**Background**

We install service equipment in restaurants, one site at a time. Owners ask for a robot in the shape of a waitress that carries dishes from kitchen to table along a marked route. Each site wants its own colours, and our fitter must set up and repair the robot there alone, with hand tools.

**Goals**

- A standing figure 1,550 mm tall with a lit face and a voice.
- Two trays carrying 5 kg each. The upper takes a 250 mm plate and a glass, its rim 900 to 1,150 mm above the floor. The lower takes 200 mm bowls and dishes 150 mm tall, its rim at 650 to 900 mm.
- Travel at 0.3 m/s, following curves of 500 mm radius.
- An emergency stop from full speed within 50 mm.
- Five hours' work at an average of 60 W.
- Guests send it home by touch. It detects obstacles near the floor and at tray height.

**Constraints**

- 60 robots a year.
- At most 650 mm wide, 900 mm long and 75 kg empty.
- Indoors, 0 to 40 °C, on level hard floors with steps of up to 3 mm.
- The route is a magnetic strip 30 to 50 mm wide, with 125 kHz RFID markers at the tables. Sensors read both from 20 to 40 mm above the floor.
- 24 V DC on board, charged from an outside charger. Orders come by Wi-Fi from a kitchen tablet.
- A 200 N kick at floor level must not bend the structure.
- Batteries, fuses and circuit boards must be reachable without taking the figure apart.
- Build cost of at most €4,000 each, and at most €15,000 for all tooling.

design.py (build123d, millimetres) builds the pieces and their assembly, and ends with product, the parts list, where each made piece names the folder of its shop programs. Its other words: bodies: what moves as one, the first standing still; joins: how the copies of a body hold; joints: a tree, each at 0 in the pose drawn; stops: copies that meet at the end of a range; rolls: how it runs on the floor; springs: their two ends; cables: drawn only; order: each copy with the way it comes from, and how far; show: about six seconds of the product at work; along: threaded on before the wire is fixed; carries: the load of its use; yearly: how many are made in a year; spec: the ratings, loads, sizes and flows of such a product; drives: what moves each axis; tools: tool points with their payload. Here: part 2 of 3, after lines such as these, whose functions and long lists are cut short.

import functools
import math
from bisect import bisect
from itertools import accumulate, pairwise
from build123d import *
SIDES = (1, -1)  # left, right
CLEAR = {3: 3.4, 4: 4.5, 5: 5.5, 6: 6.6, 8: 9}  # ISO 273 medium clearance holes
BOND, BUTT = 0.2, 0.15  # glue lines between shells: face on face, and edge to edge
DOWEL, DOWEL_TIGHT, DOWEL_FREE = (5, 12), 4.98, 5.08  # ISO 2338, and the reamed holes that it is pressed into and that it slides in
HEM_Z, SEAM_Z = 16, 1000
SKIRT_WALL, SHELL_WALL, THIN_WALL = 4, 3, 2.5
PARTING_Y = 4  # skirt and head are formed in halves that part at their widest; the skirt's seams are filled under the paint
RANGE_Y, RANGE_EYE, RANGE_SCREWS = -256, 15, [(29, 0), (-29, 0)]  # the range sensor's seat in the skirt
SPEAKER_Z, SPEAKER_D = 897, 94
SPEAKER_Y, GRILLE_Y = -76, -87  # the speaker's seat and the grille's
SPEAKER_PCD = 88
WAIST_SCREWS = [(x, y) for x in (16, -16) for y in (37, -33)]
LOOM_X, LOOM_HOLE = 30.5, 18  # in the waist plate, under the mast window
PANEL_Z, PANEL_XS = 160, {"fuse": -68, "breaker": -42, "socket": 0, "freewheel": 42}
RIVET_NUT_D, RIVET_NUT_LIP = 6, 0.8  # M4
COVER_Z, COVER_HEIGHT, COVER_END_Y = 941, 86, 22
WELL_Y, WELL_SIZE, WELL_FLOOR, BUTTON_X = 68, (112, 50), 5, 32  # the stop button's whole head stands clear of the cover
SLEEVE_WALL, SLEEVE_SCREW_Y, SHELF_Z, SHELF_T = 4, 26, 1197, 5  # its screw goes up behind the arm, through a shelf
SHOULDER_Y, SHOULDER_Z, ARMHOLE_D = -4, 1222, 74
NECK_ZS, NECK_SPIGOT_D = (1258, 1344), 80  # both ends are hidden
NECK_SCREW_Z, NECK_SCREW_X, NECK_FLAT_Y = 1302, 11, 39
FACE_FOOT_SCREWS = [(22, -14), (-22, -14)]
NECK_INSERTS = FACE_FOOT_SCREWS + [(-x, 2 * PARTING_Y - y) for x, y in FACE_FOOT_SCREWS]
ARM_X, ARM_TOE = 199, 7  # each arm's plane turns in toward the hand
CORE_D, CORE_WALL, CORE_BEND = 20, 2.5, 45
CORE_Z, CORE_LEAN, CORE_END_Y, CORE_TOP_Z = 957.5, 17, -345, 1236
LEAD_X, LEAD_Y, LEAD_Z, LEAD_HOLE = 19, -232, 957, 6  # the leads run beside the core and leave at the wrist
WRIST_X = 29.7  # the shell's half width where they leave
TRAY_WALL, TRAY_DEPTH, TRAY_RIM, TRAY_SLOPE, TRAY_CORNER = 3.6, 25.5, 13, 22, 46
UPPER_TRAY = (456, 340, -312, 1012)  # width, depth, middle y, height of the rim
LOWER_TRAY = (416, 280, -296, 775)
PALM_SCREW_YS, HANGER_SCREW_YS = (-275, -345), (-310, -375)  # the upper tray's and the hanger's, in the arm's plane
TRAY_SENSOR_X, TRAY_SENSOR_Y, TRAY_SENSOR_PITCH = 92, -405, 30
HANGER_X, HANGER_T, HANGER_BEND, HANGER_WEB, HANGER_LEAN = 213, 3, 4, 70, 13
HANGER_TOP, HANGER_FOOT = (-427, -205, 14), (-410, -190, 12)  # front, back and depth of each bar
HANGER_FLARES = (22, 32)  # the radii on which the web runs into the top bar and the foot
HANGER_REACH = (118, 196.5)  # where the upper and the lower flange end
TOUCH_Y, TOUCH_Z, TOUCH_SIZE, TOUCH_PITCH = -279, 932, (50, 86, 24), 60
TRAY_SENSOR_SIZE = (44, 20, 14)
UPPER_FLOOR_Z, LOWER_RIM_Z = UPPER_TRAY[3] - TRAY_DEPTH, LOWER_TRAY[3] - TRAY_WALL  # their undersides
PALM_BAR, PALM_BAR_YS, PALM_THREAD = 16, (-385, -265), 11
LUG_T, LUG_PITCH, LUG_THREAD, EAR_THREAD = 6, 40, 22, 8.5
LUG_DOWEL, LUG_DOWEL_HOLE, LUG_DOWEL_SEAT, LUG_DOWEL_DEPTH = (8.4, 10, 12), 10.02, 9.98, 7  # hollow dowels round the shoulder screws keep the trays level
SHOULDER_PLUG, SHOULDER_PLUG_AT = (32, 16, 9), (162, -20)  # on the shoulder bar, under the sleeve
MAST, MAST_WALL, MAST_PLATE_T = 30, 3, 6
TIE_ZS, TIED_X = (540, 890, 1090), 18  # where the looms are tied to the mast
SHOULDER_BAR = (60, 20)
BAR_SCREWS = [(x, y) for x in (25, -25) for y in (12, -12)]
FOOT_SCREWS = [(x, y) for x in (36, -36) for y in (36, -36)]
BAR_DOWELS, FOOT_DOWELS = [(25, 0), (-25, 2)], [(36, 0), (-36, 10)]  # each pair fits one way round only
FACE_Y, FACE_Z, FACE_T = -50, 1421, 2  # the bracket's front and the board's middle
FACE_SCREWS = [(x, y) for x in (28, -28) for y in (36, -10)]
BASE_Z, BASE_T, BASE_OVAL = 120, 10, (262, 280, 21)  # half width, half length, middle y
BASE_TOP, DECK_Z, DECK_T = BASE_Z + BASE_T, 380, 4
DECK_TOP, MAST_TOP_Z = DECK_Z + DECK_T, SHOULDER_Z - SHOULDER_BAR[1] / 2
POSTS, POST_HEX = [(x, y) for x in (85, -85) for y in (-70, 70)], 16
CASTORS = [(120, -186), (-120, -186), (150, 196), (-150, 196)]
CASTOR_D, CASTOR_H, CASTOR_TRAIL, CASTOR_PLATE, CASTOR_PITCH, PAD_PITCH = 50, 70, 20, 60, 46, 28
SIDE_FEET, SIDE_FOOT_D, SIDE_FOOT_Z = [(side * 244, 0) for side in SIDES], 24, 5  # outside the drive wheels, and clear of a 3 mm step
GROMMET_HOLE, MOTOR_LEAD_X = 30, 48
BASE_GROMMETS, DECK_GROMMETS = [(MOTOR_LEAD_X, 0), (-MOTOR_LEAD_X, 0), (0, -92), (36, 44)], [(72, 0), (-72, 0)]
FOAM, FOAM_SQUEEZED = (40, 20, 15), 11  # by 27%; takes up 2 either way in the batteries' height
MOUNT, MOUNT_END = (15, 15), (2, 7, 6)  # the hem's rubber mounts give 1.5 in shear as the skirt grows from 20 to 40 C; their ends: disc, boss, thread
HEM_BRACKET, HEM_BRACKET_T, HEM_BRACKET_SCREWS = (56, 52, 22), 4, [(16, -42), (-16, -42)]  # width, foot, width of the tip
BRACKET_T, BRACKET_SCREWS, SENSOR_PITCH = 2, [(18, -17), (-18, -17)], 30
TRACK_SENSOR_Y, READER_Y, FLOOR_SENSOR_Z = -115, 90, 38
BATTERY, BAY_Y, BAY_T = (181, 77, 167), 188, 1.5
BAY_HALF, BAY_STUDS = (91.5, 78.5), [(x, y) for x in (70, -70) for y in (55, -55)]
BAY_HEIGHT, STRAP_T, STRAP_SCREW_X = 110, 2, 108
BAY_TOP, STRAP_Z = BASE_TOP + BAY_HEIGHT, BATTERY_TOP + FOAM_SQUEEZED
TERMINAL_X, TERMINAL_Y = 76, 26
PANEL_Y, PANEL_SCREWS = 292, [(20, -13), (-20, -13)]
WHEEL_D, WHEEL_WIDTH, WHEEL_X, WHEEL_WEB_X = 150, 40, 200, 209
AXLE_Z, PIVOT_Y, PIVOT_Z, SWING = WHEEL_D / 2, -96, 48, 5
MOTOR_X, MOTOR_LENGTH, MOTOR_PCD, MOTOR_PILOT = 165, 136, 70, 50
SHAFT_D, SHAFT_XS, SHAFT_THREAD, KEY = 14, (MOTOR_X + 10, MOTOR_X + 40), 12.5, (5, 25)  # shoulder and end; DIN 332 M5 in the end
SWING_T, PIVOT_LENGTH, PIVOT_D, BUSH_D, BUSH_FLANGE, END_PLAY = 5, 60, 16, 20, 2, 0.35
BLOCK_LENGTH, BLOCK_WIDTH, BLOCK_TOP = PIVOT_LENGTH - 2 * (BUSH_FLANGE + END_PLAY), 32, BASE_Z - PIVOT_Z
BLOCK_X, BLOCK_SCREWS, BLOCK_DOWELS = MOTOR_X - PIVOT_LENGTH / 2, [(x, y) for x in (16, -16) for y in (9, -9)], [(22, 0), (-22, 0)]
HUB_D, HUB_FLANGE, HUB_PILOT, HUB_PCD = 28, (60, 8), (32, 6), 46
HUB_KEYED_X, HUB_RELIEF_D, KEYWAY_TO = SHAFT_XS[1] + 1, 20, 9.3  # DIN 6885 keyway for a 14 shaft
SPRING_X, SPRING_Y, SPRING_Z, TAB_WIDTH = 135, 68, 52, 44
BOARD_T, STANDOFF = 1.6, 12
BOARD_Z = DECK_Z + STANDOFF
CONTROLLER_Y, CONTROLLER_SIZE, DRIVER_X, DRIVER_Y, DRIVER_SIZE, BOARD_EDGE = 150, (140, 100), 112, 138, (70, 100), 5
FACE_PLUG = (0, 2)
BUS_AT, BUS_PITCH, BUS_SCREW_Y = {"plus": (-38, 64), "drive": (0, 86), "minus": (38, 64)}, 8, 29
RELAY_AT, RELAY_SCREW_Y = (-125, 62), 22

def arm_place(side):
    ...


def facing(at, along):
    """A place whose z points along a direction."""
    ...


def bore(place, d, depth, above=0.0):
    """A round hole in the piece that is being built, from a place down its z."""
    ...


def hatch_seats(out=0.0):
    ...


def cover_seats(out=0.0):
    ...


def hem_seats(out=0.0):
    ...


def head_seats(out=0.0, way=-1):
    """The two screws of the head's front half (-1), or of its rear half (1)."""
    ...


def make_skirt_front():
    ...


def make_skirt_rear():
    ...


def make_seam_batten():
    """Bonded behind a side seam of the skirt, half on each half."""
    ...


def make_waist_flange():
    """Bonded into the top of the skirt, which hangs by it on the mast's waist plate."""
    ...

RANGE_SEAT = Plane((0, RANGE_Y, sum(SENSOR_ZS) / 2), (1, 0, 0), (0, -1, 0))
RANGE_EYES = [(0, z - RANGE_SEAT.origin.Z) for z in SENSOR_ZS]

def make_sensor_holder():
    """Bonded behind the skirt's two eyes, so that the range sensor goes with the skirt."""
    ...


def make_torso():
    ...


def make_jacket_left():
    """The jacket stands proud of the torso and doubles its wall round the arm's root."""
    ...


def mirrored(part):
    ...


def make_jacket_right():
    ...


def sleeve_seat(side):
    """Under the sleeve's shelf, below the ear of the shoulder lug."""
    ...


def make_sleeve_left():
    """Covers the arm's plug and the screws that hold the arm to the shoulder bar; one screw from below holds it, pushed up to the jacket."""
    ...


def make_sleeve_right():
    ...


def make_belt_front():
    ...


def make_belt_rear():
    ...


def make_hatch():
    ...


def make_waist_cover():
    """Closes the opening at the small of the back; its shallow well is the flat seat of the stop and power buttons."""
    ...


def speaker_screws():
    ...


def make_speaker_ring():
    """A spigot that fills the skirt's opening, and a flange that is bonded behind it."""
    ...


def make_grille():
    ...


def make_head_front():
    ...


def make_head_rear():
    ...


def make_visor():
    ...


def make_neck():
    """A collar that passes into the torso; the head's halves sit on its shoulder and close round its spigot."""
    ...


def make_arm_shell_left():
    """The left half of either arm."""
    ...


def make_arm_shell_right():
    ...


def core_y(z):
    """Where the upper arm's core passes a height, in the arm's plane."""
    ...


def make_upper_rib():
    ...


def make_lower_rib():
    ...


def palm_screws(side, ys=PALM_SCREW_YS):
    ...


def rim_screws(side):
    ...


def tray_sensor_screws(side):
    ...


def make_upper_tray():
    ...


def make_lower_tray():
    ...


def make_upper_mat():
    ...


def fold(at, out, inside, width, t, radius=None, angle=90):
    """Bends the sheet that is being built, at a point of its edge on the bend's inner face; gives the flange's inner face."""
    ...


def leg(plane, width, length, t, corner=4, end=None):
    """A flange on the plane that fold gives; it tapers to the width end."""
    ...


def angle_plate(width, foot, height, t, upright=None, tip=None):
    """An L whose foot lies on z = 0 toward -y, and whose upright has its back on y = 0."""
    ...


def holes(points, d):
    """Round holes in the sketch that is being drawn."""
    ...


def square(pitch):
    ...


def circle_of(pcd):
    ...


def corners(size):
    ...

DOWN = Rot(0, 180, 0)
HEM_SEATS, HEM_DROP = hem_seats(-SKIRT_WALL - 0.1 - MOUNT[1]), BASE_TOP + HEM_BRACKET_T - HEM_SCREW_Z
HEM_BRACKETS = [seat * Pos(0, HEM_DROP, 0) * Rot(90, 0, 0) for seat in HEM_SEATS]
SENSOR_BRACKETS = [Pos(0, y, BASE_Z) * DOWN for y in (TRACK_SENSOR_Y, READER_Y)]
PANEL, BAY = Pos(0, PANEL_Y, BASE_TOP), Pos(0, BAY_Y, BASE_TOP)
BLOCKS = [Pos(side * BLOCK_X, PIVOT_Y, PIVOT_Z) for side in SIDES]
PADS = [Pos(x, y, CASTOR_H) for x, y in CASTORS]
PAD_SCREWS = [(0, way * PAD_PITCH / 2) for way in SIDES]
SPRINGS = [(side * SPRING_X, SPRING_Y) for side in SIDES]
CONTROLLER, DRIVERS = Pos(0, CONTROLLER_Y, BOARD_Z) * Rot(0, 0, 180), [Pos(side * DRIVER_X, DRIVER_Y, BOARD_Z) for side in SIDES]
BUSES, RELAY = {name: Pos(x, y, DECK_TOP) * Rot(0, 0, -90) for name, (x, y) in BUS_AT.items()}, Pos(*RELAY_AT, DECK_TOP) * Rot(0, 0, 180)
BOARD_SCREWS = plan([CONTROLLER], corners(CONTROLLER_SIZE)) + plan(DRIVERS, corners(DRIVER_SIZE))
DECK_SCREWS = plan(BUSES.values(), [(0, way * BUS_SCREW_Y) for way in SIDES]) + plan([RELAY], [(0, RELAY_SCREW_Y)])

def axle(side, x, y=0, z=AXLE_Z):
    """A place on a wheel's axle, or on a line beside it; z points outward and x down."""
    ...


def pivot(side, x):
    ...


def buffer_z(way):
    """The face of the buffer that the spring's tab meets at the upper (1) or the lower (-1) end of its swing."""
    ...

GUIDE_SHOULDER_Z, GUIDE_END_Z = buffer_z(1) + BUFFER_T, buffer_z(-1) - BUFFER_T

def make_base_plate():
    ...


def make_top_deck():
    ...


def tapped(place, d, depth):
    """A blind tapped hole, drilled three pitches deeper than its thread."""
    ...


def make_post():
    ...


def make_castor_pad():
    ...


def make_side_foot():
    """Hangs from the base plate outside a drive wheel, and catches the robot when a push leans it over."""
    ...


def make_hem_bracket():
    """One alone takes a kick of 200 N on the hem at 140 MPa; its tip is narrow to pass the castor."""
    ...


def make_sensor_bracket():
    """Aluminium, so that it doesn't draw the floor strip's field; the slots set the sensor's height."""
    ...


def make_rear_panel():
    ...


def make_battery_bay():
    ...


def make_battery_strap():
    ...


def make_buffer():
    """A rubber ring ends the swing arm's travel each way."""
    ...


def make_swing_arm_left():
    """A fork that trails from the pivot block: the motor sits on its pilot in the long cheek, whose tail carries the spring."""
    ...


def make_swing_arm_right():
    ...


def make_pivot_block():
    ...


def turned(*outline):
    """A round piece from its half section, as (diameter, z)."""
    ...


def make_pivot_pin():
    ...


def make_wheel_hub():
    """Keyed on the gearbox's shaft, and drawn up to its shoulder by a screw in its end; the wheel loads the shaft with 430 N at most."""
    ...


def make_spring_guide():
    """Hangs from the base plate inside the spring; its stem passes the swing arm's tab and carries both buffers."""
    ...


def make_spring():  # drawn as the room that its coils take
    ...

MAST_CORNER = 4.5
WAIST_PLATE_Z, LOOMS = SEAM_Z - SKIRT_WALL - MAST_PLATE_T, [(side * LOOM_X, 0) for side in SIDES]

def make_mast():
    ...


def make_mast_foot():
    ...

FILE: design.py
def make_waist_plate():
    with BuildPart() as plate:
        with BuildSketch(Plane.XY.offset(WAIST_PLATE_Z)):
            with Locations((0, (WAIST_SCREWS[0][1] + WAIST_SCREWS[1][1]) / 2)):
                SlotOverall(168, 88)
            holes(LOOMS, LOOM_HOLE)  # the looms' plugs pass before the grommets go in
            RectangleRounded(MAST + 0.4, MAST + 0.4, MAST_CORNER - 1, mode=Mode.SUBTRACT)
            holes(WAIST_SCREWS, 6)
        extrude(amount=MAST_PLATE_T)
    return plate.part


def make_mast_head():
    with BuildPart() as plate:
        with BuildSketch(Plane.XY.offset(MAST_TOP_Z)):
            RectangleRounded(68, 42, 6)
            holes(BAR_SCREWS, 6)
            holes(BAR_DOWELS, DOWEL_TIGHT)
            holes([(0, 0)], 12)  # vent
        extrude(amount=-MAST_PLATE_T)
    return plate.part


def lug_screws(side, x=-CORE_D / 2):
    """On the lug's outer face, or further in; z points outward."""
    return [arm_place(side) * facing((side * x, SHOULDER_Y + way * LUG_PITCH / 2, SHOULDER_Z), (side, 0, 0)) for way in SIDES]


def make_shoulder_bar():
    with BuildPart() as bar:
        with Locations((0, SHOULDER_Y, SHOULDER_Z)):
            Box(2 * ARM_X, *SHOULDER_BAR)
        for side in SIDES:
            ends = lug_screws(side, -CORE_D / 2 - LUG_T)
            split(bisect_by=Plane(ends[0]), keep=Keep.BOTTOM)
            for place in ends:
                tapped(place, 8, LUG_THREAD)
                add(place * turned((0, 0), (LUG_DOWEL_SEAT, 0), (LUG_DOWEL_SEAT, -LUG_DOWEL_DEPTH), (0, -LUG_DOWEL_DEPTH - 0.3 * LUG_DOWEL_SEAT)), mode=Mode.SUBTRACT)
        for x, y in BAR_SCREWS:
            bore(Pos(x, y, MAST_TOP_Z + SHOULDER_BAR[1]), CLEAR[6], SHOULDER_BAR[1])
        for x, y in BAR_DOWELS:
            bore(Pos(x, y, MAST_TOP_Z + SHOULDER_BAR[1]), DOWEL_FREE, SHOULDER_BAR[1])
    return bar.part


def core_path():
    return [(0, core_y(CORE_TOP_Z), CORE_TOP_Z), (0, core_y(CORE_Z), CORE_Z), (0, CORE_END_Y, CORE_Z)]


@functools.cache
def make_arm_core():
    with BuildPart() as core:
        with BuildLine() as path:
            FilletPolyline(core_path(), radius=CORE_BEND)
        with BuildSketch(Plane(core_path()[-1], z_dir=(0, 1, 0))):
            Circle(CORE_D / 2)
            Circle(CORE_D / 2 - CORE_WALL, mode=Mode.SUBTRACT)
        sweep(path=path.line)
    return core.part


EAR = (SLEEVE_SCREW_Y - SHOULDER_Y, SHELF_Z + SHELF_T - SHOULDER_Z)  # the middle of its underside, on the lug
EAR_THREAD_SEAT = facing((*EAR, 0), (0, -1, 0))


@functools.cache
def make_shoulder_lug():
    """Its dowel holes are reamed after welding, square to the palm; its ear takes the sleeve's screw."""
    (x, y), end = EAR, LUG_PITCH / 2
    with BuildPart() as lug:
        with BuildSketch():
            SlotOverall(LUG_PITCH + 20, 24)
            Polygon((x - 5, y), (x + 4, y), (x + 4, y + 11), (end + 6, 4), (end - 2, -8), align=None)
            holes([(way * end, 0) for way in SIDES], LUG_DOWEL_HOLE)
        extrude(amount=LUG_T / 2, both=True)
        tapped(EAR_THREAD_SEAT, 4, EAR_THREAD)
    return lug.part


def lug_place(side):
    return arm_place(side) * Plane((-side * (CORE_D + LUG_T) / 2, SHOULDER_Y, SHOULDER_Z), (0, 1, 0), (1, 0, 0)).location


@functools.cache
def make_palm_bar():
    with BuildPart() as bar:
        with BuildSketch(Plane.XY.offset(CORE_Z + CORE_D / 2)):
            with Locations((0, sum(PALM_BAR_YS) / 2)):
                Rectangle(PALM_BAR, PALM_BAR_YS[1] - PALM_BAR_YS[0])
        extrude(amount=PALM_BAR)
        for y in PALM_SCREW_YS + HANGER_SCREW_YS:
            tapped(Pos(0, y, CORE_Z + CORE_D / 2 + PALM_BAR), 4, PALM_THREAD)
    return bar.part


def touch_place(side, out=0.0):
    """The middle of the touch plate's back; z points outward and y up the hanger's web."""
    return Plane((side * (HANGER_X + HANGER_T + out), TOUCH_Y, TOUCH_Z), (0, side, 0), (side, 0, 0)).location * Rot(0, 0, -side * HANGER_LEAN)


@functools.cache
def make_hanger_left():
    t, radius = HANGER_T, HANGER_BEND
    top, bottom = UPPER_FLOOR_Z - t - radius, LOWER_RIM_Z + radius
    with BuildPart() as hanger:
        with BuildSketch(Plane.YZ.offset(HANGER_X)) as web:
            with Locations((TOUCH_Y, TOUCH_Z)):
                Rectangle(HANGER_WEB, 500, rotation=-HANGER_LEAN)
            with Locations((TOUCH_Y, (top + bottom) / 2)):
                Rectangle(400, top - bottom, mode=Mode.INTERSECT)
            for (front, back, depth), z in ((HANGER_TOP, top - HANGER_TOP[2]), (HANGER_FOOT, bottom)):
                with Locations((front, z)):
                    Rectangle(back - front, depth, align=Align.MIN)
            inner = web.vertices().filter_by_position(Axis.Y, bottom + 1, top - 1).sort_by(lambda v: abs(v.X - TOUCH_Y - (v.Y - TOUCH_Z) * math.tan(math.radians(HANGER_LEAN))))
            for flares, radius_of in zip(inner[:4].group_by(Axis.Y)[::-1], HANGER_FLARES):
                fillet(web.vertices().filter_by(lambda v: any(tuple(v) == tuple(w) for w in flares)), radius_of)
            fillet(web.vertices().filter_by(lambda v: any(tuple(v) == tuple(w) for w in inner[4:])), 5)
        extrude(amount=t, dir=(1, 0, 0))
        for (front, back, _), z, way, reach, taper in ((HANGER_TOP, top, 1, HANGER_REACH[0], 30), (HANGER_FOOT, bottom, -1, HANGER_REACH[1], 0)):
            flange = fold((HANGER_X, (front + back) / 2, z), (0, 0, way), (-1, 0, 0), back - front, t, radius)
            leg(flange, back - front, HANGER_X - radius - reach, t, 5, back - front - taper)
        for x, y in palm_screws(1):
            bore(Pos(x, y, UPPER_FLOOR_Z), 5, t)
        with Locations(*[(x, y, UPPER_FLOOR_Z) for x, y in palm_screws(1, HANGER_SCREW_YS)]):
            CounterSinkHole(2.3, 4.5, t, 90)
        for x, y in rim_screws(1):
            bore(Pos(x, y, LOWER_RIM_Z), 4.6, t)
        for way in SIDES:
            bore(touch_place(1) * Pos(0, way * TOUCH_PITCH / 2), CLEAR[4], t)
    return hanger.part


def make_hanger_right():
    return mirrored(make_hanger_left())


NECK_BRACKET_T = 4
NECK_BRACKET = Pos(0, NECK_FLAT_Y, MAST_TOP_Z + SHOULDER_BAR[1])


def make_neck_bracket():
    height = NECK_SCREW_Z - NECK_BRACKET.position.Z
    with BuildPart() as bracket:
        add(angle_plate(68, 60, height + 24, NECK_BRACKET_T, 48))
        for x, y in BAR_SCREWS:
            bore(Pos(x, y - NECK_FLAT_Y, NECK_BRACKET_T), CLEAR[6], NECK_BRACKET_T)
        for side in SIDES:  # for self-clinching nuts M5
            bore(facing((side * NECK_SCREW_X, 0, height), (0, 1, 0)), 6.4, NECK_BRACKET_T)
    return bracket.part


FACE_STANDOFF = 8
EAR_SEATS = head_seats(-SHELL_WALL - BUTT - FACE_STANDOFF + FACE_T)
FACE = Plane((0, FACE_Y + FACE_T - FACE_STANDOFF, FACE_Z), (1, 0, 0), (0, -1, 0)).location


@functools.cache
def make_head_bracket():
    """Two stand back to back on the neck, each with a half of the head on its ears; the front one carries the face board."""
    t, foot_z = FACE_T, NECK_ZS[1] + 2 * FACE_T
    ear = Plane(EAR_SEATS[0])
    angle = math.degrees(math.atan2(ear.x_dir.Y, ear.x_dir.X))
    reach, setback = (ear.origin.Y - FACE_Y) / ear.x_dir.Y, 2 * t * math.tan(math.radians(angle / 2))
    half = ear.origin.X - reach * ear.x_dir.X - setback
    with BuildPart() as bracket:
        with BuildSketch(Plane.XZ.offset(-FACE_Y)) as plate:
            with Locations((0, foot_z)):
                Rectangle(72, ear.origin.Z - foot_z, align=(Align.CENTER, Align.MIN))
            with Locations((0, ear.origin.Z + 3)):
                Rectangle(2 * half, 28)
            fillet(plate.vertices().filter_by(lambda v: abs(v.X) < 40 and v.Y > foot_z + 1), 10)
            with Locations((FACE_PLUG[0], FACE_Z + FACE_PLUG[1])):
                RectangleRounded(30, 20, 5, mode=Mode.SUBTRACT)
            holes([(x, FACE_Z + y) for x, y in FACE_SCREWS], 4.2)  # for self-clinching standoffs M3
        extrude(amount=t, dir=(0, 1, 0))
        leg(fold((0, FACE_Y + t, foot_z), (0, 0, -1), (0, 1, 0), 72, t), 72, 40, t)
        for side, seat in zip(SIDES, EAR_SEATS):
            leg(fold((side * half, FACE_Y + t, ear.origin.Z + 3), (side, 0, 0), (0, 1, 0), 28, t, angle=angle), 28, reach - setback + 11, t)
            bore(seat, 7.1, t)  # for a self-clinching standoff M4
        for x, y in FACE_FOOT_SCREWS:
            bore(Pos(x, y, NECK_ZS[1] + t), CLEAR[4], t)
    return bracket.part


# ---- Circuit boards

def bare_board(size, screws):
    with BuildPart() as board:
        with BuildSketch():
            RectangleRounded(*size, 3)
            holes(screws, 3.2)
        extrude(amount=BOARD_T)
    return board.part


def make_controller_board():
    return bare_board(CONTROLLER_SIZE, corners(CONTROLLER_SIZE))


@functools.cache
def make_driver_board():
    return bare_board(DRIVER_SIZE, corners(DRIVER_SIZE))


FACE_OUTLINE = [(-36, -44), (36, -44), (75, -5), (75, 43), (-75, 43), (-75, -5)]


def make_face_board():
    with BuildPart() as board:
        with BuildSketch():
            Polygon(*FACE_OUTLINE, align=None)
            holes(FACE_SCREWS, 3.2)
        extrude(amount=BOARD_T)
    return board.part


# ---- Standard parts

def screw(head, d, length, key, depth):
    """A screw from its head's half section, with a hexagon socket."""
    with BuildPart() as bolt:
        add(turned((0, -length), (0.8 * d, -length), (d, 0.1 * d - length), *head, (0, head[-1][1])))
        with BuildSketch(Plane.XY.offset(head[-1][1])):
            RegularPolygon(key / 2, 6, major_radius=False)
        extrude(amount=-depth, mode=Mode.SUBTRACT)
    return bolt.part


@functools.cache
def make_cap_screw(d, length):  # ISO 4762
    head = 1.5 * d + 1
    return screw([(d, 0), (head, 0), (head, 0.9 * d), (head - 0.2 * d, d)], d, length, {5: 4, 6: 5, 8: 6}[d], 0.55 * d)


@functools.cache
def make_button_screw(d, length):  # ISO 7380
    head, height, key = {3: (5.7, 1.65, 2), 4: (7.6, 2.2, 2.5), 5: (9.5, 2.75, 3)}[d]
    return screw([(d, 0), (head, 0), (head, 0.15 * height), (0.84 * head, 0.6 * height), (0.5 * head, height)], d, length, key, 0.6 * height)


@functools.cache
def make_countersunk_screw(length):  # ISO 10642 M4
    return screw([(4, -2.48), (8.96, 0)], 4, length, 2.5, 1.8)


@functools.cache
def make_tapping_screw():  # 2.9 x 9.5
    with BuildPart() as tapper:
        add(turned((0, -9.5), (0.6, -9.5), (2.9, -7.2), (2.9, 0), (5.5, 0), (5.5, 1.4), (3.6, 2.4), (0, 2.4)))
        with GridLocations(0, 0, 1, 1), Locations((0, 0, 2.4)):
            Box(2.8, 0.7, 2.6, mode=Mode.SUBTRACT)
            Box(0.7, 2.8, 2.6, mode=Mode.SUBTRACT)
    return tapper.part


@functools.cache
def make_ring(bore_d, d, height):
    """A washer, an insert or a standoff, standing on z = 0."""
    return turned((bore_d, 0), (d, 0), (d, height), (bore_d, height))


@functools.cache
def make_nut(d, flats, height, collar=0):
    with BuildPart() as nut:
        with BuildSketch():
            RegularPolygon(flats / 2, 6, major_radius=False)
        extrude(amount=height)
        if collar:
            Cylinder(0.47 * flats, height + collar, align=(Align.CENTER, Align.CENTER, Align.MIN))
        Hole(d / 2, 2 * (height + collar))
    return nut.part


def make_lock_nut(d):  # ISO 10511
    return make_nut(d, *{4: (7, 3.2, 1.8), 5: (8, 4.7, 1.5), 8: (13, 6.8, 2.4)}[d])


@functools.cache
def make_clinch_nut():  # M5
    return turned((5, -0.9), (6.4, -0.9), (6.4, 0), (8.7, 0), (8.7, 2), (5, 2))


@functools.cache
def make_stud(d, start, end):
    return turned((0, start), (d, start), (d, end - 0.6), (d - 1.2, end), (0, end))


@functools.cache
def make_dowel():  # ISO 2338
    d, length = DOWEL
    return turned((0, 0), (d - 1, 0), (d, 0.5), (d, length - 0.5), (d - 1, length), (0, length))


@functools.cache
def make_hollow_dowel():
    inner, d, length = LUG_DOWEL
    return turned((inner, 0), (d - 0.6, 0), (d, 0.6), (d, length - 0.6), (d - 0.6, length), (inner, length))


@functools.cache
def make_insert():  # M4 x 6
    return turned((4, -6), (5, -6), (5, 0), (4, 0))


@functools.cache
def make_rivet_nut():
    return turned((4, -10), (RIVET_NUT_D, -10), (RIVET_NUT_D, 0), (8, 0), (8, 0.3), (6, RIVET_NUT_LIP - 0.1), (4, RIVET_NUT_LIP - 0.1))


@functools.cache
def make_grommet(t, hole=GROMMET_HOLE):
    return turned((hole - 6, -3), (hole - 1, -3), (hole + 2, -1), (hole + 2, 0), (hole, 0), (hole, t), (hole + 5, t), (hole + 5, t + 2), (hole - 6, t + 2))


@functools.cache
def make_wrist_grommet():
    d, t = LEAD_HOLE, THIN_WALL + 0.2
    return turned((3, -t - 1.5), (d - 0.5, -t - 1.5), (d + 1.6, -t - 0.4), (d + 1.6, -t), (d, -t), (d, 0), (d + 3, 0), (d + 2, 1.2), (3, 1.2))


@functools.cache
def make_cable_tie():  # its head is left off
    quarter = [(TIED_X + 3, 5), (MAST / 2 - 1, MAST / 2)]
    half = quarter + [(-x, y) for x, y in quarter[::-1]]
    with BuildPart() as tie:
        with BuildSketch():
            loop = Polygon(*half, *[(-x, -y) for x, y in half], align=None, mode=Mode.PRIVATE)
            offset(loop, 1.3, mode=Mode.ADD)
            add(loop, mode=Mode.SUBTRACT)
        extrude(amount=4.8)
    return tie.part


@functools.cache
def make_bush():
    return turned((PIVOT_D, -20), (BUSH_D - 1, -20), (BUSH_D + 0.03, -19), (BUSH_D + 0.03, 0), (BUSH_D + 6, 0), (BUSH_D + 6, BUSH_FLANGE), (PIVOT_D, BUSH_FLANGE))


@functools.cache
def make_key():  # DIN 6885 A
    with BuildPart() as key:
        with BuildSketch(Plane.YZ.offset(SHAFT_D / 2 - 3)):
            with Locations((0, sum(SHAFT_XS) / 2)):
                SlotOverall(KEY[1], KEY[0], rotation=90)
        extrude(amount=KEY[0])
    return key.part



MOTOR_LEAD, ENCODER_LEAD = (MOTOR_LEAD_X + 6, 28.5), (MOTOR_LEAD_X - 6, 22.5)  # distance from the robot's middle, radius


@functools.cache
def make_gear_motor():
    """Size 60 planetary gear motor: encoder cap, motor, gearbox, square flange and pilot."""
    pilot, tail = MOTOR_PILOT - 0.02, MOTOR_X - MOTOR_LENGTH
    with BuildPart() as motor:
        add(turned((0, tail), (43, tail), (45, tail + 1), (45, tail + 20), (55, tail + 20), (57, tail + 21), (57, tail + 84), (60, tail + 84),
                   (60, MOTOR_X), (pilot, MOTOR_X), (pilot, MOTOR_X + 7.5), (pilot - 1, MOTOR_X + 8),
                   (20.1, MOTOR_X + 8), (20.1, MOTOR_X - 10), (30.1, MOTOR_X - 10), (30.1, MOTOR_X - 20), (0, MOTOR_X - 20)))
        with BuildSketch(Plane.XY.offset(MOTOR_X)):
            RectangleRounded(62, 62, 7)
            Circle(MOTOR_PILOT / 2, mode=Mode.SUBTRACT)
            holes(circle_of(MOTOR_PCD), 5)
        extrude(amount=-10)
    return motor.part


@functools.cache
def make_motor_shaft():
    shaft, (shoulder, end) = SHAFT_D - 0.03, SHAFT_XS
    with BuildPart() as output:
        add(turned((0, MOTOR_X - 19.95), (30, MOTOR_X - 19.95), (30, MOTOR_X - 10.05), (20, MOTOR_X - 10.05), (20, shoulder), (shaft, shoulder),
                   (shaft, end - 1), (shaft - 2, end), (5, end), (5, end - SHAFT_THREAD), (0, end - SHAFT_THREAD)))
        add(make_key(), mode=Mode.SUBTRACT)
    return output.part


TYRE_SEAT_D = 126


@functools.cache
def make_wheel_centre():
    inner, outer, web = WHEEL_X - WHEEL_WIDTH / 2, WHEEL_X + WHEEL_WIDTH / 2, WHEEL_WEB_X + HUB_PILOT[1]
    with BuildPart() as centre:
        add(turned((HUB_PILOT[0], WHEEL_WEB_X), (112, WHEEL_WEB_X), (116, inner), (TYRE_SEAT_D, inner), (TYRE_SEAT_D, outer), (116, outer), (112, web), (HUB_PILOT[0], web)))
        for x, y in circle_of(HUB_PCD):
            bore(Pos(x, y, web), CLEAR[6], HUB_PILOT[1])
    return centre.part


@functools.cache
def make_tyre():
    with BuildPart() as tyre:
        add(Pos(0, 0, WHEEL_X - WHEEL_WIDTH / 2) * make_ring(TYRE_SEAT_D, WHEEL_D, WHEEL_WIDTH))
        fillet(tyre.edges().filter_by(GeomType.CIRCLE).group_by(SortBy.RADIUS)[-1], 5)
    return tyre.part


CASTOR_RACE_Z = CASTOR_H - 13


@functools.cache
def make_castor_plate():
    z = CASTOR_RACE_Z
    with BuildPart() as plate:
        with BuildSketch(Plane.XY.offset(CASTOR_H)):
            RectangleRounded(CASTOR_PLATE, CASTOR_PLATE, 6)
            holes(square(CASTOR_PITCH), CLEAR[6])
        extrude(amount=-3)
        add(turned((0, z - 3), (18, z - 3), (18, z), (12, z), (12, z + 6), (42, z + 6), (42, CASTOR_H - 3), (0, CASTOR_H - 3)))
    return plate.part


@functools.cache
def make_castor_fork():
    z = CASTOR_RACE_Z
    with BuildPart() as fork:
        with BuildSketch(Plane.YZ):
            Polygon((-15, z + 1), (CASTOR_TRAIL - 7, CASTOR_D / 2 - 3), (CASTOR_TRAIL + 8, CASTOR_D / 2), (15, z + 1), align=None)
            with Locations((CASTOR_TRAIL, CASTOR_D / 2)):
                Circle(8.5)
        extrude(amount=13.5, both=True)
        Box(22, 200, 200, mode=Mode.SUBTRACT)
        add(Pos(0, 0, z + 0.05) * make_ring(12.1, 44, 5.9))
        with Locations((0, CASTOR_TRAIL, CASTOR_D / 2)):
            Cylinder(4, 31, rotation=(0, 90, 0))
    return fork.part


@functools.cache
def make_castor_wheel():
    half = [(8.1, 10.9), (16, 10.9), (19, 7), (34, 7), (37, 10), (CASTOR_D - 6, 10), (CASTOR_D, 6)]
    return turned(*[(d, -z) for d, z in half], *half[::-1])


@functools.cache
def make_mount_end():
    disc, boss, depth = MOUNT_END
    return turned((4, 0), (MOUNT[0], 0), (MOUNT[0], disc), (boss, disc), (boss, depth), (4, depth))


@functools.cache
def make_hem_mount():
    """The rubber between its two steel ends."""
    (d, height), (disc, boss, depth) = MOUNT, MOUNT_END
    return turned((0, depth), (boss, depth), (boss, disc), (d, disc), (d, height - disc), (boss, height - disc), (boss, height - depth), (0, height - depth))


def block(size, corner, z=0.0):
    """A body with rounded upright edges, added to the piece that is being built."""
    with BuildSketch() as outline:
        RectangleRounded(*size[:2], corner)
    extrude(Plane.XY.offset(z) * outline.sketch, size[2])


def tags(places, height, width=6.3):
    """Upright terminals, added to the piece that is being built."""
    with Locations(*places):
        Box(width, 2, height, align=(Align.CENTER, Align.CENTER, Align.MIN))


@functools.cache
def make_foam_pad():  # drawn nearly as it sits, squeezed from 15
    with BuildPart() as pad:
        block((*FOAM[:2], FOAM_SQUEEZED + 0.5), 2)
    return pad.part


@functools.cache
def make_battery():
    with BuildPart() as battery:
        block(BATTERY, 4)
        with Locations(*[(way * TERMINAL_X, -TERMINAL_Y, BATTERY[2]) for way in SIDES]):  # the terminals stand in recesses of the lid
            Box(30, 26, 10, align=(Align.CENTER, Align.CENTER, Align.MAX), mode=Mode.SUBTRACT)
            Cylinder(6, 10, align=(Align.CENTER, Align.CENTER, Align.MAX))
    return battery.part


def sensor(size):
    """A case with its back on y = 0 and two tapped holes there."""
    with BuildPart() as case:
        with BuildSketch(Plane.XZ):
            RectangleRounded(size[0], size[2], 3)
        extrude(amount=-size[1])
        for way in SIDES:
            bore(facing((way * SENSOR_PITCH / 2, 0, 0), (0, -1, 0)), 4, 8)
    return case.part


RANGE_SENSOR, RANGE_LUG_T, TRACK_SENSOR, READER = (44, 56, 17), 3, (160, 30, 20), (86, 60, 20)


def make_range_sensor():
    """Its sender and receiver end in the two openings low in the skirt."""
    with BuildPart() as unit:
        block(RANGE_SENSOR, 4, -RANGE_SENSOR[2])
        with BuildSketch():
            SlotOverall(2 * RANGE_SCREWS[0][0] + 10, 10)
            holes(RANGE_SCREWS, CLEAR[3])
        extrude(amount=-RANGE_LUG_T)
        with BuildSketch():
            with Locations(*RANGE_EYES):
                Circle(RANGE_EYE / 2)
        extrude(amount=15)
    return unit.part


@functools.cache
def make_shoulder_socket():
    """On its self-adhesive foot; the plug goes in at +x."""
    length, width, height = SHOULDER_PLUG
    with BuildPart() as socket:
        with Locations((-6, 0, 0)):
            Box(length - 12, width, height, align=(Align.CENTER, Align.CENTER, Align.MIN))
        add(make_shoulder_plug(), mode=Mode.SUBTRACT)
    return socket.part


@functools.cache
def make_shoulder_plug():
    length, width, height = SHOULDER_PLUG
    with BuildPart() as plug:
        with Locations((length / 2, 0, 3)):
            Box(20, width - 2, height - 4, align=(Align.MAX, Align.CENTER, Align.MIN))
        with Locations((length / 2 - 7, 0, height - 1)):  # its latch
            Box(8, 5, 2.5, align=(Align.CENTER, Align.CENTER, Align.MIN))
    return plug.part


def make_track_sensor():
    return sensor(TRACK_SENSOR)


def make_marker_reader():
    return sensor(READER)


@functools.cache
def make_tray_sensor():
    length, depth, height = TRAY_SENSOR_SIZE
    with BuildPart() as unit:
        block(TRAY_SENSOR_SIZE, 2, -height)
        for way in SIDES:
            bore(Pos(way * TRAY_SENSOR_PITCH / 2, 0, 0), 4, 9)
            bore(facing((way * 8, -depth / 2, -height / 2), (0, -1, 0)), 8, 1)
    return unit.part


@functools.cache
def make_touch_case():
    width, height, depth = TOUCH_SIZE
    with BuildPart() as case:
        block((width, height, depth - 2), 3)
        for way in SIDES:
            bore(Pos(0, way * TOUCH_PITCH / 2) * DOWN, 4, 8)
    return case.part


TOUCH_RING = (0, 6), 19, 25  # middle, inside and outside diameter


@functools.cache
def make_touch_face():
    width, height, depth = TOUCH_SIZE
    with BuildPart() as face:
        block((width - 1, height - 1, 2), 3, depth - 2)
        add(make_touch_light(), mode=Mode.SUBTRACT)
    return face.part


@functools.cache
def make_touch_light():
    with BuildPart() as light:
        add(Pos(*TOUCH_RING[0], TOUCH_SIZE[2] - 1) * make_ring(*TOUCH_RING[1:], 1))
    return light.part


SPEAKER_TAG = (8, 27, 22)


def make_speaker():
    with BuildPart() as speaker:
        add(turned((0, 14), (18, 14), (70, 0), (76, 0), (76, 1.5), (70, 4), (45, 19), (45, 31), (0, 31)))
        with BuildSketch():
            RectangleRounded(72, 72, 5)
            Circle(38)
            Circle(35, mode=Mode.SUBTRACT)
            holes(circle_of(SPEAKER_PCD), CLEAR[3])
        extrude(amount=1.5)
        with Locations((0, SPEAKER_TAG[1], SPEAKER_TAG[2] - 5)), GridLocations(2 * SPEAKER_TAG[0], 0, 2, 1):
            Box(4.8, 0.8, 16)
    return speaker.part


BUTTON_BACK = 38


def make_stop_button():
    return turned((0, -BUTTON_BACK), (20, -BUTTON_BACK), (20, -20), (22, -20), (22, 0), (28, 0), (28, 4), (18, 4), (18, 13), (38, 13), (40, 15), (40, 20), (32, 24), (0, 26))


def make_power_button():
    return turned((0, -BUTTON_BACK), (20, -BUTTON_BACK), (20, -20), (22, -20), (22, 0), (25, 0), (25, 1), (22, 3), (17, 3), (17, 2), (0, 2))


PANEL_DEPTH, PANEL_TAG_TOP = 22, 20
PANEL_TAGS = {"fuse": [(-5, -18), (5, -18)], "breaker": [(-5, -18), (5, -18)], "socket": [(x, -18) for x in (7, 0, -7)],
              "freewheel": [(x, z) for x in (-10, 0, 10) for z in (-19, -12, -5)]}  # across, and behind the panel


def panel_part(name, neck, length, tip, body):
    """Goes through the rear panel from inside: its shoulder is at z = 0, and its tags point along +y."""
    with BuildPart() as part:
        add(turned((0, 0), (neck, 0), (neck, length), *tip))
        extrude(body, -PANEL_DEPTH)
        with Locations(*[(x, PANEL_TAG_TOP / 2, z) for x, z in PANEL_TAGS[name]]):
            Box(4.8, PANEL_TAG_TOP, 2)
    return part.part


def make_charge_socket():  # IEC 61076-2-103, wired as on wheelchairs: 1 plus, 2 minus, 3 inhibit; the contacts are sunk
    return panel_part("socket", 22, 20, [(19, 20), (19, 17), (0, 17)], Circle(13))


def make_breaker():
    return panel_part("breaker", 12, 8, [(7, 8), (7, 14), (0, 14)], Circle(10))


def make_fuse_holder():
    return panel_part("fuse", 12, 8, [(10, 8), (10, 12), (0, 12)], Circle(9))


def make_freewheel_switch():
    """Tags 2, 5 and 8 are the commons: they meet 1, 4 and 7 to drive, and 3, 6 and 9 to freewheel."""
    return panel_part("freewheel", 12, 8, [(3, 8), (5, 16), (3, 17), (0, 17)], RectangleRounded(32, 28, 2))


BUS_BASE, BUS_HEIGHT = 6, 13


@functools.cache
def make_bus_block():
    """Six screw terminals on one bar, between the walls of an insulating foot."""
    with BuildPart() as bus:
        block((16, 2 * BUS_SCREW_Y + 10, BUS_BASE), 3)
        with GridLocations(14, 0, 2, 1):
            Box(2, 6 * BUS_PITCH, BUS_HEIGHT + 3, align=(Align.CENTER, Align.CENTER, Align.MIN))
        with GridLocations(0, BUS_PITCH, 1, 6):
            Cylinder(3.5, BUS_HEIGHT, align=(Align.CENTER, Align.CENTER, Align.MIN))
        for way in SIDES:
            bore(Pos(0, way * BUS_SCREW_Y, BUS_BASE), CLEAR[4], BUS_BASE)
    return bus.part


RELAY_TAGS, RELAY_HEIGHT = {"30": (0, -9), "87": (0, 9), "85": (-9, 0), "86": (9, 0)}, 37


def make_relay():  # ISO 7588 mini relay with a mounting tab
    with BuildPart() as relay:
        block((28, 28, 26), 2)
        with BuildSketch():
            with Locations((0, RELAY_SCREW_Y - 8)):
                SlotOverall(30, 14, rotation=90)
            holes([(0, RELAY_SCREW_Y)], CLEAR[4])
        extrude(amount=BUS_BASE)
        tags(RELAY_TAGS.values(), RELAY_HEIGHT)
    return relay.part


# ---- Where each copy stands; what comes in pairs is listed left first

def on(places, points, z=0.0, turn=Pos()):
    return [place * Pos(x, y, z) * turn for place in places for x, y in points]


def level(z, points, turn=Pos()):
    return on([Pos()], points, z, turn)


def axles(*xs):
    return [axle(side, x) for side in SIDES for x in xs]


def pivot_ends(out):
    """Both ends of each pivot pin, pointing away from its middle."""
    return [pivot(side, BLOCK_X) * turn * Pos(0, 0, PIVOT_LENGTH / 2 + out) for side in SIDES for turn in (Pos(), DOWN)]


def raised(places, z, turn=Pos()):
    return on(places, [(0, 0)], z, turn)


def on_panel(*names):
    return [Plane((PANEL_XS[name], PANEL_Y - BRACKET_T, PANEL_Z), (-1, 0, 0), (0, 1, 0)).location for name in names]


ARMS = [arm_place(side) for side in SIDES]
SENSORS = raised(SENSOR_BRACKETS, BASE_Z - FLOOR_SENSOR_Z)
PAINT = 0.06
BUTTONS = [facing((side * BUTTON_X, WELL_Y + PAINT, COVER_Z), (0, 1, 0)) for side in SIDES]
STRAP_SCREWS = [(way * STRAP_SCREW_X, BAY_Y) for way in SIDES]
NECK_SEATS = [facing((side * NECK_SCREW_X, NECK_FLAT_Y, NECK_SCREW_Z), (0, 1, 0)) for side in SIDES]
HEAD_BRACKETS = [Pos(), Pos(0, 2 * PARTING_Y, 0) * Rot(0, 0, 180)]  # front, rear
SHOULDER_PLUGS = [Pos(side * SHOULDER_PLUG_AT[0], SHOULDER_PLUG_AT[1], NECK_BRACKET.position.Z) * Rot(0, 0, 90 - 90 * side) for side in SIDES]
TRAY_FLOOR_Z = UPPER_FLOOR_Z + TRAY_WALL
PLACES = {
    "Castor": [Pos(x, y, 0) for x, y in CASTORS],
    "Castor wheel": [Pos(x, y + CASTOR_TRAIL, CASTOR_D / 2) * Rot(0, 90, 0) for x, y in CASTORS],
    "Castor screw, thread lock": on(PADS, square(CASTOR_PITCH), -3, DOWN),
    "Pad screw, thread lock": on(PADS, PAD_SCREWS, BASE_TOP - CASTOR_H) + level(BASE_TOP, SIDE_FEET),
    "Pivot bush": pivot_ends(-BUSH_FLANGE - END_PLAY),
    "Pivot pin": [pivot(side, MOTOR_X - PIVOT_LENGTH) for side in SIDES],
    "Pivot washer": pivot_ends(SWING_T),
    "Pivot screw, thread lock": pivot_ends(SWING_T + 1.6),
    "Block screw, thread lock": on(BLOCKS, BLOCK_SCREWS, BASE_TOP - PIVOT_Z),
    "Dowel": on(BLOCKS, BLOCK_DOWELS, BLOCK_TOP - DOWEL[1] / 2) + level(DECK_TOP + MAST_PLATE_T, FOOT_DOWELS, DOWN) + level(MAST_TOP_Z - MAST_PLATE_T, BAR_DOWELS),
    "Motor screw, thread lock": on(axles(0), circle_of(MOTOR_PCD), MOTOR_X + SWING_T),
    "Hub washer": axles(HUB_KEYED_X),
    "Hub screw, thread lock": axles(HUB_KEYED_X + 2),
    "Wheel screw, thread lock": on(axles(0), circle_of(HUB_PCD), WHEEL_WEB_X + HUB_PILOT[1]),
    "Bump buffer": level(buffer_z(1), SPRINGS),
    "Droop buffer": level(GUIDE_END_Z, SPRINGS),
    "Guide washer": level(GUIDE_END_Z, SPRINGS, DOWN),
    "Guide screw, thread lock": level(BASE_TOP, SPRINGS) + level(GUIDE_END_Z - 2, SPRINGS, DOWN),
    "Post screw, thread lock": level(BASE_Z, POSTS, DOWN) + level(DECK_TOP, POSTS),
    "Base grommet": level(BASE_Z, BASE_GROMMETS),
    "Grommet": level(DECK_Z, DECK_GROMMETS),
    "Waist grommet": level(WAIST_PLATE_Z, LOOMS),
    "Hem screw, thread lock": on(HEM_BRACKETS, HEM_BRACKET_SCREWS, 0, DOWN),
    "Mount end": [seat * end for seat in HEM_SEATS for end in (Pos(), Pos(0, 0, MOUNT[1]) * DOWN)],
    "Mount screw, thread lock": raised(HEM_SEATS, -HEM_BRACKET_T, DOWN),

    "Skirt screw, nylon patch": hem_seats(PAINT),
    "Range screw": on([RANGE_SEAT.location], RANGE_SCREWS, -RANGE_LUG_T, DOWN),
    "Bracket screw, thread lock": on(SENSOR_BRACKETS, BRACKET_SCREWS, BRACKET_T) + on([PANEL], PANEL_SCREWS, BRACKET_T),
    "Sensor screw": on([place * Rot(90, 0, 0) for place in SENSORS], [(way * SENSOR_PITCH / 2, 0) for way in SIDES], BRACKET_T),
    "Panel nut": raised(on_panel("fuse", "breaker", "freewheel"), BRACKET_T),
    "Socket nut": raised(on_panel("socket"), BRACKET_T),
    "Bay stud": on([BAY], BAY_STUDS, BAY_T, DOWN),
    "Bay nut": on([BAY], BAY_STUDS, -BASE_T, DOWN),
    "Battery": [BAY * Rot(0, 0, turn) * Pos(0, -BATTERY[1] / 2 - 0.5, BAY_T) for turn in (0, 180)],
    "Battery pad": on([Pos(0, BAY_Y)], [(x * 50, y * 16) for x in SIDES for y in SIDES], STRAP_Z, DOWN),
    "Strap nut": level(BAY_TOP - BAY_T, STRAP_SCREWS, DOWN),
    "Strap screw, thread lock": level(BAY_TOP + STRAP_T, STRAP_SCREWS),
    "Deck standoff": level(DECK_Z, BOARD_SCREWS),
    "Board screw": level(BOARD_Z + BOARD_T, BOARD_SCREWS) + on([FACE], FACE_SCREWS, BOARD_T),
    "Deck screw": level(DECK_TOP + BUS_BASE, DECK_SCREWS),
    "Deck nut": level(DECK_Z, DECK_SCREWS, DOWN),
    "Foot screw": level(DECK_TOP + MAST_PLATE_T, FOOT_SCREWS),
    "Foot nut": level(DECK_Z, FOOT_SCREWS, DOWN),
    "Waist washer": level(SEAM_Z + SHELL_WALL, WAIST_SCREWS),
    "Waist screw, nylon patch": level(SEAM_Z + SHELL_WALL + 2, WAIST_SCREWS),
    "Rivet nut": hatch_seats() + cover_seats(),
    "Cover screw, nylon patch": hatch_seats(RIVET_NUT_LIP + SHELL_WALL) + cover_seats(RIVET_NUT_LIP + 2 + PAINT),
    "Speaker screw": raised(speaker_screws(), 1.5),
    "Button nut": raised(BUTTONS, -WELL_FLOOR - 2 * PAINT, DOWN),
    "Bar screw, thread lock": level(NECK_BRACKET.position.Z + NECK_BRACKET_T, BAR_SCREWS),
    "Shoulder dowel": [place for side in SIDES for place in lug_screws(side, -CORE_D / 2 - LUG_T - LUG_DOWEL_DEPTH)],
    "Shoulder screw, thread lock": lug_screws(1) + lug_screws(-1),
    "Sleeve screw, nylon patch": [sleeve_seat(side) * DOWN for side in SIDES],
    "Wrist grommet": [arm * facing((way * WRIST_X, LEAD_Y, LEAD_Z), (way, 0, 0)) for arm in ARMS for way in SIDES],
    "Neck nut": raised(NECK_SEATS, -NECK_BRACKET_T, DOWN),
    "Neck screw, nylon patch": raised(NECK_SEATS, 6),
    "Neck insert": level(NECK_ZS[1], NECK_INSERTS),
    "Face screw": level(NECK_ZS[1] + FACE_T, NECK_INSERTS),
    "Face standoff": on([FACE], FACE_SCREWS, -FACE_STANDOFF),
    "Ear standoff": raised([bracket * seat for bracket in HEAD_BRACKETS for seat in EAR_SEATS], -FACE_T),
    "Head screw, nylon patch": head_seats(0.08) + head_seats(0.08, 1),
    "Palm screw, nylon patch": level(TRAY_FLOOR_Z, palm_screws(1) + palm_screws(-1)),
    "Hanger screw, thread lock": level(UPPER_FLOOR_Z, palm_screws(1, HANGER_SCREW_YS) + palm_screws(-1, HANGER_SCREW_YS)),
    "Tray sensor": [Pos(side * TRAY_SENSOR_X, TRAY_SENSOR_Y, UPPER_FLOOR_Z) for side in SIDES],
    "Tray sensor screw": level(TRAY_FLOOR_Z, tray_sensor_screws(1) + tray_sensor_screws(-1)),
    "Rim screw": level(LOWER_TRAY[3], rim_screws(1) + rim_screws(-1)),
    "Rim nut": level(LOWER_RIM_Z - HANGER_T, rim_screws(1) + rim_screws(-1), DOWN),
    "Touch screw": on([touch_place(side) for side in SIDES], [(0, way * TOUCH_PITCH / 2) for way in SIDES], -HANGER_T, DOWN),
}

if __name__ == "__main__":
    assembly = Compound(children=[
        Pos() * make_base_plate(),  # Base plate-1
        *[place * make_castor_pad() for place in PADS],  # Castor pad
        *[place * make_side_foot() for place in level(SIDE_FOOT_Z, SIDE_FEET)],  # Side foot
        *[place * make_castor_plate() for place in PLACES["Castor"]],  # Castor plate
        *[place * make_castor_fork() for place in PLACES["Castor"]],  # Castor fork
        *[place * make_castor_wheel() for place in PLACES["Castor wheel"]],  # Castor wheel
        *[place * make_cap_screw(6, 12) for place in PLACES["Castor screw, thread lock"]],  # Castor screw, thread lock
        *[place * make_cap_screw(8, 25) for place in PLACES["Pad screw, thread lock"]],  # Pad screw, thread lock

        *[place * make_pivot_block() for place in BLOCKS],  # Pivot block
        *[place * make_cap_screw(6, 20) for place in PLACES["Block screw, thread lock"]],  # Block screw, thread lock
        *[place * make_dowel() for place in PLACES["Dowel"]],  # Dowel
        *[place * make_bush() for place in PLACES["Pivot bush"]],  # Pivot bush
        *[place * make_pivot_pin() for place in PLACES["Pivot pin"]],  # Pivot pin
        *[place * make_ring(8.4, 16, 1.6) for place in PLACES["Pivot washer"]],  # Pivot washer
        *[place * make_cap_screw(8, 20) for place in PLACES["Pivot screw, thread lock"]],  # Pivot screw, thread lock
        Pos() * make_swing_arm_left(),  # Swing arm left-1
        Pos() * make_swing_arm_right(),  # Swing arm right-1
        *[place * make_gear_motor() for place in axles(0)],  # Gear motor
        *[place * make_motor_shaft() for place in axles(0)],  # Motor shaft
        *[place * make_key() for place in axles(0)],  # Key
        *[place * make_cap_screw(5, 12) for place in PLACES["Motor screw, thread lock"]],  # Motor screw, thread lock
        *[place * make_wheel_hub() for place in axles(0)],  # Wheel hub
        *[place * make_ring(5.5, 18, 2) for place in PLACES["Hub washer"]],  # Hub washer
        *[place * make_cap_screw(5, 12) for place in PLACES["Hub screw, thread lock"]],  # Hub screw, thread lock
        *[place * make_wheel_centre() for place in axles(0)],  # Wheel centre
        *[place * make_tyre() for place in axles(0)],  # Tyre
        *[place * make_cap_screw(6, 12) for place in PLACES["Wheel screw, thread lock"]],  # Wheel screw, thread lock
        *[place * make_spring() for place in level(SPRING_Z, SPRINGS)],  # Spring
        *[place * make_spring_guide() for place in level(GUIDE_END_Z, SPRINGS)],  # Spring guide
        *[place * make_buffer() for place in PLACES["Bump buffer"]],  # Bump buffer
        *[place * make_buffer() for place in PLACES["Droop buffer"]],  # Droop buffer
        *[place * make_ring(6.6, 22, 2) for place in PLACES["Guide washer"]],  # Guide washer
        *[place * make_cap_screw(6, 20) for place in PLACES["Guide screw, thread lock"]],  # Guide screw, thread lock

        *[place * make_post() for place in level(BASE_TOP, POSTS)],  # Post
        *[place * make_cap_screw(8, 25) for place in PLACES["Post screw, thread lock"]],  # Post screw, thread lock
        Pos() * make_top_deck(),  # Top deck-1
        *[place * make_grommet(BASE_T) for place in PLACES["Base grommet"]],  # Base grommet
        *[place * make_grommet(DECK_T) for place in PLACES["Grommet"]],  # Grommet
        *[place * make_hem_bracket() for place in HEM_BRACKETS],  # Hem bracket
        *[place * make_button_screw(4, 12) for place in PLACES["Hem screw, thread lock"]],  # Hem screw, thread lock
        *[place * make_hem_mount() for place in HEM_SEATS],  # Hem mount
        *[place * make_mount_end() for place in PLACES["Mount end"]],  # Mount end
        *[place * make_button_screw(4, 8) for place in PLACES["Mount screw, thread lock"]],  # Mount screw, thread lock
        *[place * make_sensor_bracket() for place in SENSOR_BRACKETS],  # Sensor bracket
        *[place * make_button_screw(4, 8) for place in PLACES["Bracket screw, thread lock"]],  # Bracket screw, thread lock
        SENSORS[0] * make_track_sensor(),  # Track sensor-1
        SENSORS[1] * make_marker_reader(),  # Marker reader-1
        *[place * make_button_screw(4, 8) for place in PLACES["Sensor screw"]],  # Sensor screw

        BAY * make_battery_bay(),  # Battery bay-1
        *[place * make_stud(5, 0, 20) for place in PLACES["Bay stud"]],  # Bay stud
        *[place * make_lock_nut(5) for place in PLACES["Bay nut"]],  # Bay nut
        *[place * make_battery() for place in PLACES["Battery"]],  # Battery
        Pos(0, BAY_Y, STRAP_Z) * make_battery_strap(),  # Battery strap-1
        *[place * make_foam_pad() for place in PLACES["Battery pad"]],  # Battery pad
        *[place * make_clinch_nut() for place in PLACES["Strap nut"]],  # Strap nut
        *[place * make_button_screw(5, 6) for place in PLACES["Strap screw, thread lock"]],  # Strap screw, thread lock
        PANEL * make_rear_panel(),  # Rear panel-1
        on_panel("socket")[0] * make_charge_socket(),  # Charge socket-1
        on_panel("breaker")[0] * make_breaker(),  # Breaker-1
        on_panel("fuse")[0] * make_fuse_holder(),  # Fuse holder-1
        on_panel("freewheel")[0] * make_freewheel_switch(),  # Freewheel switch-1
        *[place * make_nut(22, 26, 3) for place in PLACES["Socket nut"]],  # Socket nut
        *[place * make_nut(12, 15, 3) for place in PLACES["Panel nut"]],  # Panel nut
        *[place * make_ring(3, 4.2, STANDOFF) for place in PLACES["Deck standoff"]],  # Deck standoff
        CONTROLLER * make_controller_board(),  # Controller board-1
        *[place * make_driver_board() for place in DRIVERS],  # Driver board
        *[place * make_button_screw(3, 6) for place in PLACES["Board screw"]],  # Board screw
        *[place * make_bus_block() for place in BUSES.values()],  # Bus block
        RELAY * make_relay(),  # Drive relay-1
        *[place * make_button_screw(4, 16) for place in PLACES["Deck screw"]],  # Deck screw
        *[place * make_lock_nut(4) for place in PLACES["Deck nut"]],  # Deck nut

        Pos() * make_mast(),  # Mast-1
        Pos() * make_mast_foot(),  # Mast foot-1
        Pos() * make_waist_plate(),  # Waist plate-1
        *[place * make_grommet(MAST_PLATE_T, LOOM_HOLE) for place in PLACES["Waist grommet"]],  # Waist grommet
        Pos() * make_mast_head(),  # Mast head-1
        *[place * make_cap_screw(8, 20) for place in PLACES["Foot screw"]],  # Foot screw
        *[place * make_lock_nut(8) for place in PLACES["Foot nut"]],  # Foot nut
        *[Pos(0, 0, z) * make_cable_tie() for z in TIE_ZS],  # Cable tie

        Pos() * make_skirt_front(),  # Skirt front-1
        Pos() * make_skirt_rear(),  # Skirt rear-1
        *[Pos(0, PARTING_Y, 0) * Rot(0, 0, turn) * make_seam_batten() for turn in (0, 180)],  # Seam batten
        Pos() * make_waist_flange(),  # Waist flange-1
        *[place * make_button_screw(4, 8) for place in PLACES["Skirt screw, nylon patch"]],  # Skirt screw, nylon patch
        Pos() * make_sensor_holder(),  # Sensor holder-1
        RANGE_SEAT.location * make_range_sensor(),  # Range sensor-1
        *[place * make_tapping_screw() for place in PLACES["Range screw"]],  # Range screw
        Pos() * make_belt_front(),  # Belt front-1
        Pos() * make_belt_rear(),  # Belt rear-1
        Pos() * make_speaker_ring(),  # Speaker ring-1
        facing((0, GRILLE_Y, SPEAKER_Z), (0, -1, 0)) * make_grille(),  # Grille-1
        Pos(0, SPEAKER_Y, SPEAKER_Z) * Rot(-90, 0, 0) * make_speaker(),  # Speaker-1
        *[place * make_tapping_screw() for place in PLACES["Speaker screw"]],  # Speaker screw
        *[place * make_rivet_nut() for place in PLACES["Rivet nut"]],  # Rivet nut
        Pos() * make_hatch(),  # Hatch-1
        Pos() * make_waist_cover(),  # Waist cover-1
        *[place * make_button_screw(4, 12) for place in PLACES["Cover screw, nylon patch"]],  # Cover screw, nylon patch
        BUTTONS[0] * make_stop_button(),  # Stop button-1
        BUTTONS[1] * make_power_button(),  # Power button-1
        *[place * make_nut(22, 26, 3) for place in PLACES["Button nut"]],  # Button nut

        Pos() * make_torso(),  # Torso-1
        Pos() * make_jacket_left(),  # Jacket left-1
        Pos() * make_jacket_right(),  # Jacket right-1
        *[place * make_ring(6.6, 22, 2) for place in PLACES["Waist washer"]],  # Waist washer
        *[place * make_cap_screw(6, 16) for place in PLACES["Waist screw, nylon patch"]],  # Waist screw, nylon patch
        Pos() * make_shoulder_bar(),  # Shoulder bar-1
        *[place * make_cap_screw(6, 30) for place in PLACES["Bar screw, thread lock"]],  # Bar screw, thread lock
        *[place * make_arm_core() for place in ARMS],  # Arm core
        *[lug_place(side) * make_shoulder_lug() for side in SIDES],  # Shoulder lug
        *[place * make_palm_bar() for place in ARMS],  # Palm bar
        *[place * make_upper_rib() for place in ARMS],  # Upper rib
        *[place * make_lower_rib() for place in ARMS],  # Lower rib
        *[place * make_arm_shell_left() for place in ARMS],  # Arm shell left
        *[place * make_arm_shell_right() for place in ARMS],  # Arm shell right
        *[place * make_wrist_grommet() for place in PLACES["Wrist grommet"]],  # Wrist grommet
        *[place * make_hollow_dowel() for place in PLACES["Shoulder dowel"]],  # Shoulder dowel
        *[place * make_cap_screw(8, 25) for place in PLACES["Shoulder screw, thread lock"]],  # Shoulder screw, thread lock
        *[place * make_shoulder_socket() for place in SHOULDER_PLUGS],  # Shoulder socket
        *[place * make_shoulder_plug() for place in SHOULDER_PLUGS],  # Shoulder plug
        Pos() * make_sleeve_left(),  # Sleeve left-1
        Pos() * make_sleeve_right(),  # Sleeve right-1
        *[place * make_button_screw(4, 12) for place in PLACES["Sleeve screw, nylon patch"]],  # Sleeve screw, nylon patch

        NECK_BRACKET * make_neck_bracket(),  # Neck bracket-1
        *[place * make_clinch_nut() for place in PLACES["Neck nut"]],  # Neck nut
        Pos() * make_neck(),  # Neck-1
        *[place * make_button_screw(5, 12) for place in PLACES["Neck screw, nylon patch"]],  # Neck screw, nylon patch
        *[place * make_insert() for place in PLACES["Neck insert"]],  # Neck insert
        *[place * make_head_bracket() for place in HEAD_BRACKETS],  # Head bracket
        *[place * make_button_screw(4, 8) for place in PLACES["Face screw"]],  # Face screw
        *[place * make_ring(3, 4.2, FACE_STANDOFF) for place in PLACES["Face standoff"]],  # Face standoff
        FACE * make_face_board(),  # Face board-1
        *[place * make_ring(4, 7.1, FACE_STANDOFF) for place in PLACES["Ear standoff"]],  # Ear standoff
        Pos() * make_visor(),  # Visor-1
        Pos() * make_head_front(),  # Head front-1
        Pos() * make_head_rear(),  # Head rear-1
        *[place * make_button_screw(4, 8) for place in PLACES["Head screw, nylon patch"]],  # Head screw, nylon patch

        Pos() * make_hanger_left(),  # Hanger left-1
        Pos() * make_hanger_right(),  # Hanger right-1
        *[place * make_countersunk_screw(10) for place in PLACES["Hanger screw, thread lock"]],  # Hanger screw, thread lock
        *[touch_place(side) * make_touch_case() for side in SIDES],  # Touch switch
        *[touch_place(side) * make_touch_face() for side in SIDES],  # Touch face
        *[touch_place(side) * make_touch_light() for side in SIDES],  # Touch light
        *[place * make_button_screw(4, 8) for place in PLACES["Touch screw"]],  # Touch screw
        Pos(0, *UPPER_TRAY[2:]) * make_upper_tray(),  # Upper tray-1
        *[place * make_countersunk_screw(16) for place in PLACES["Palm screw, nylon patch"]],  # Palm screw, nylon patch
        *[place * make_tray_sensor() for place in PLACES["Tray sensor"]],  # Tray sensor
        *[place * make_countersunk_screw(10) for place in PLACES["Tray sensor screw"]],  # Tray sensor screw
        Pos(0, *LOWER_TRAY[2:]) * make_lower_tray(),  # Lower tray-1
        *[place * make_button_screw(4, 12) for place in PLACES["Rim screw"]],  # Rim screw
        *[place * make_lock_nut(4) for place in PLACES["Rim nut"]],  # Rim nut
        Pos(0, UPPER_TRAY[2], TRAY_FLOOR_Z) * make_upper_mat(),  # Upper mat-1
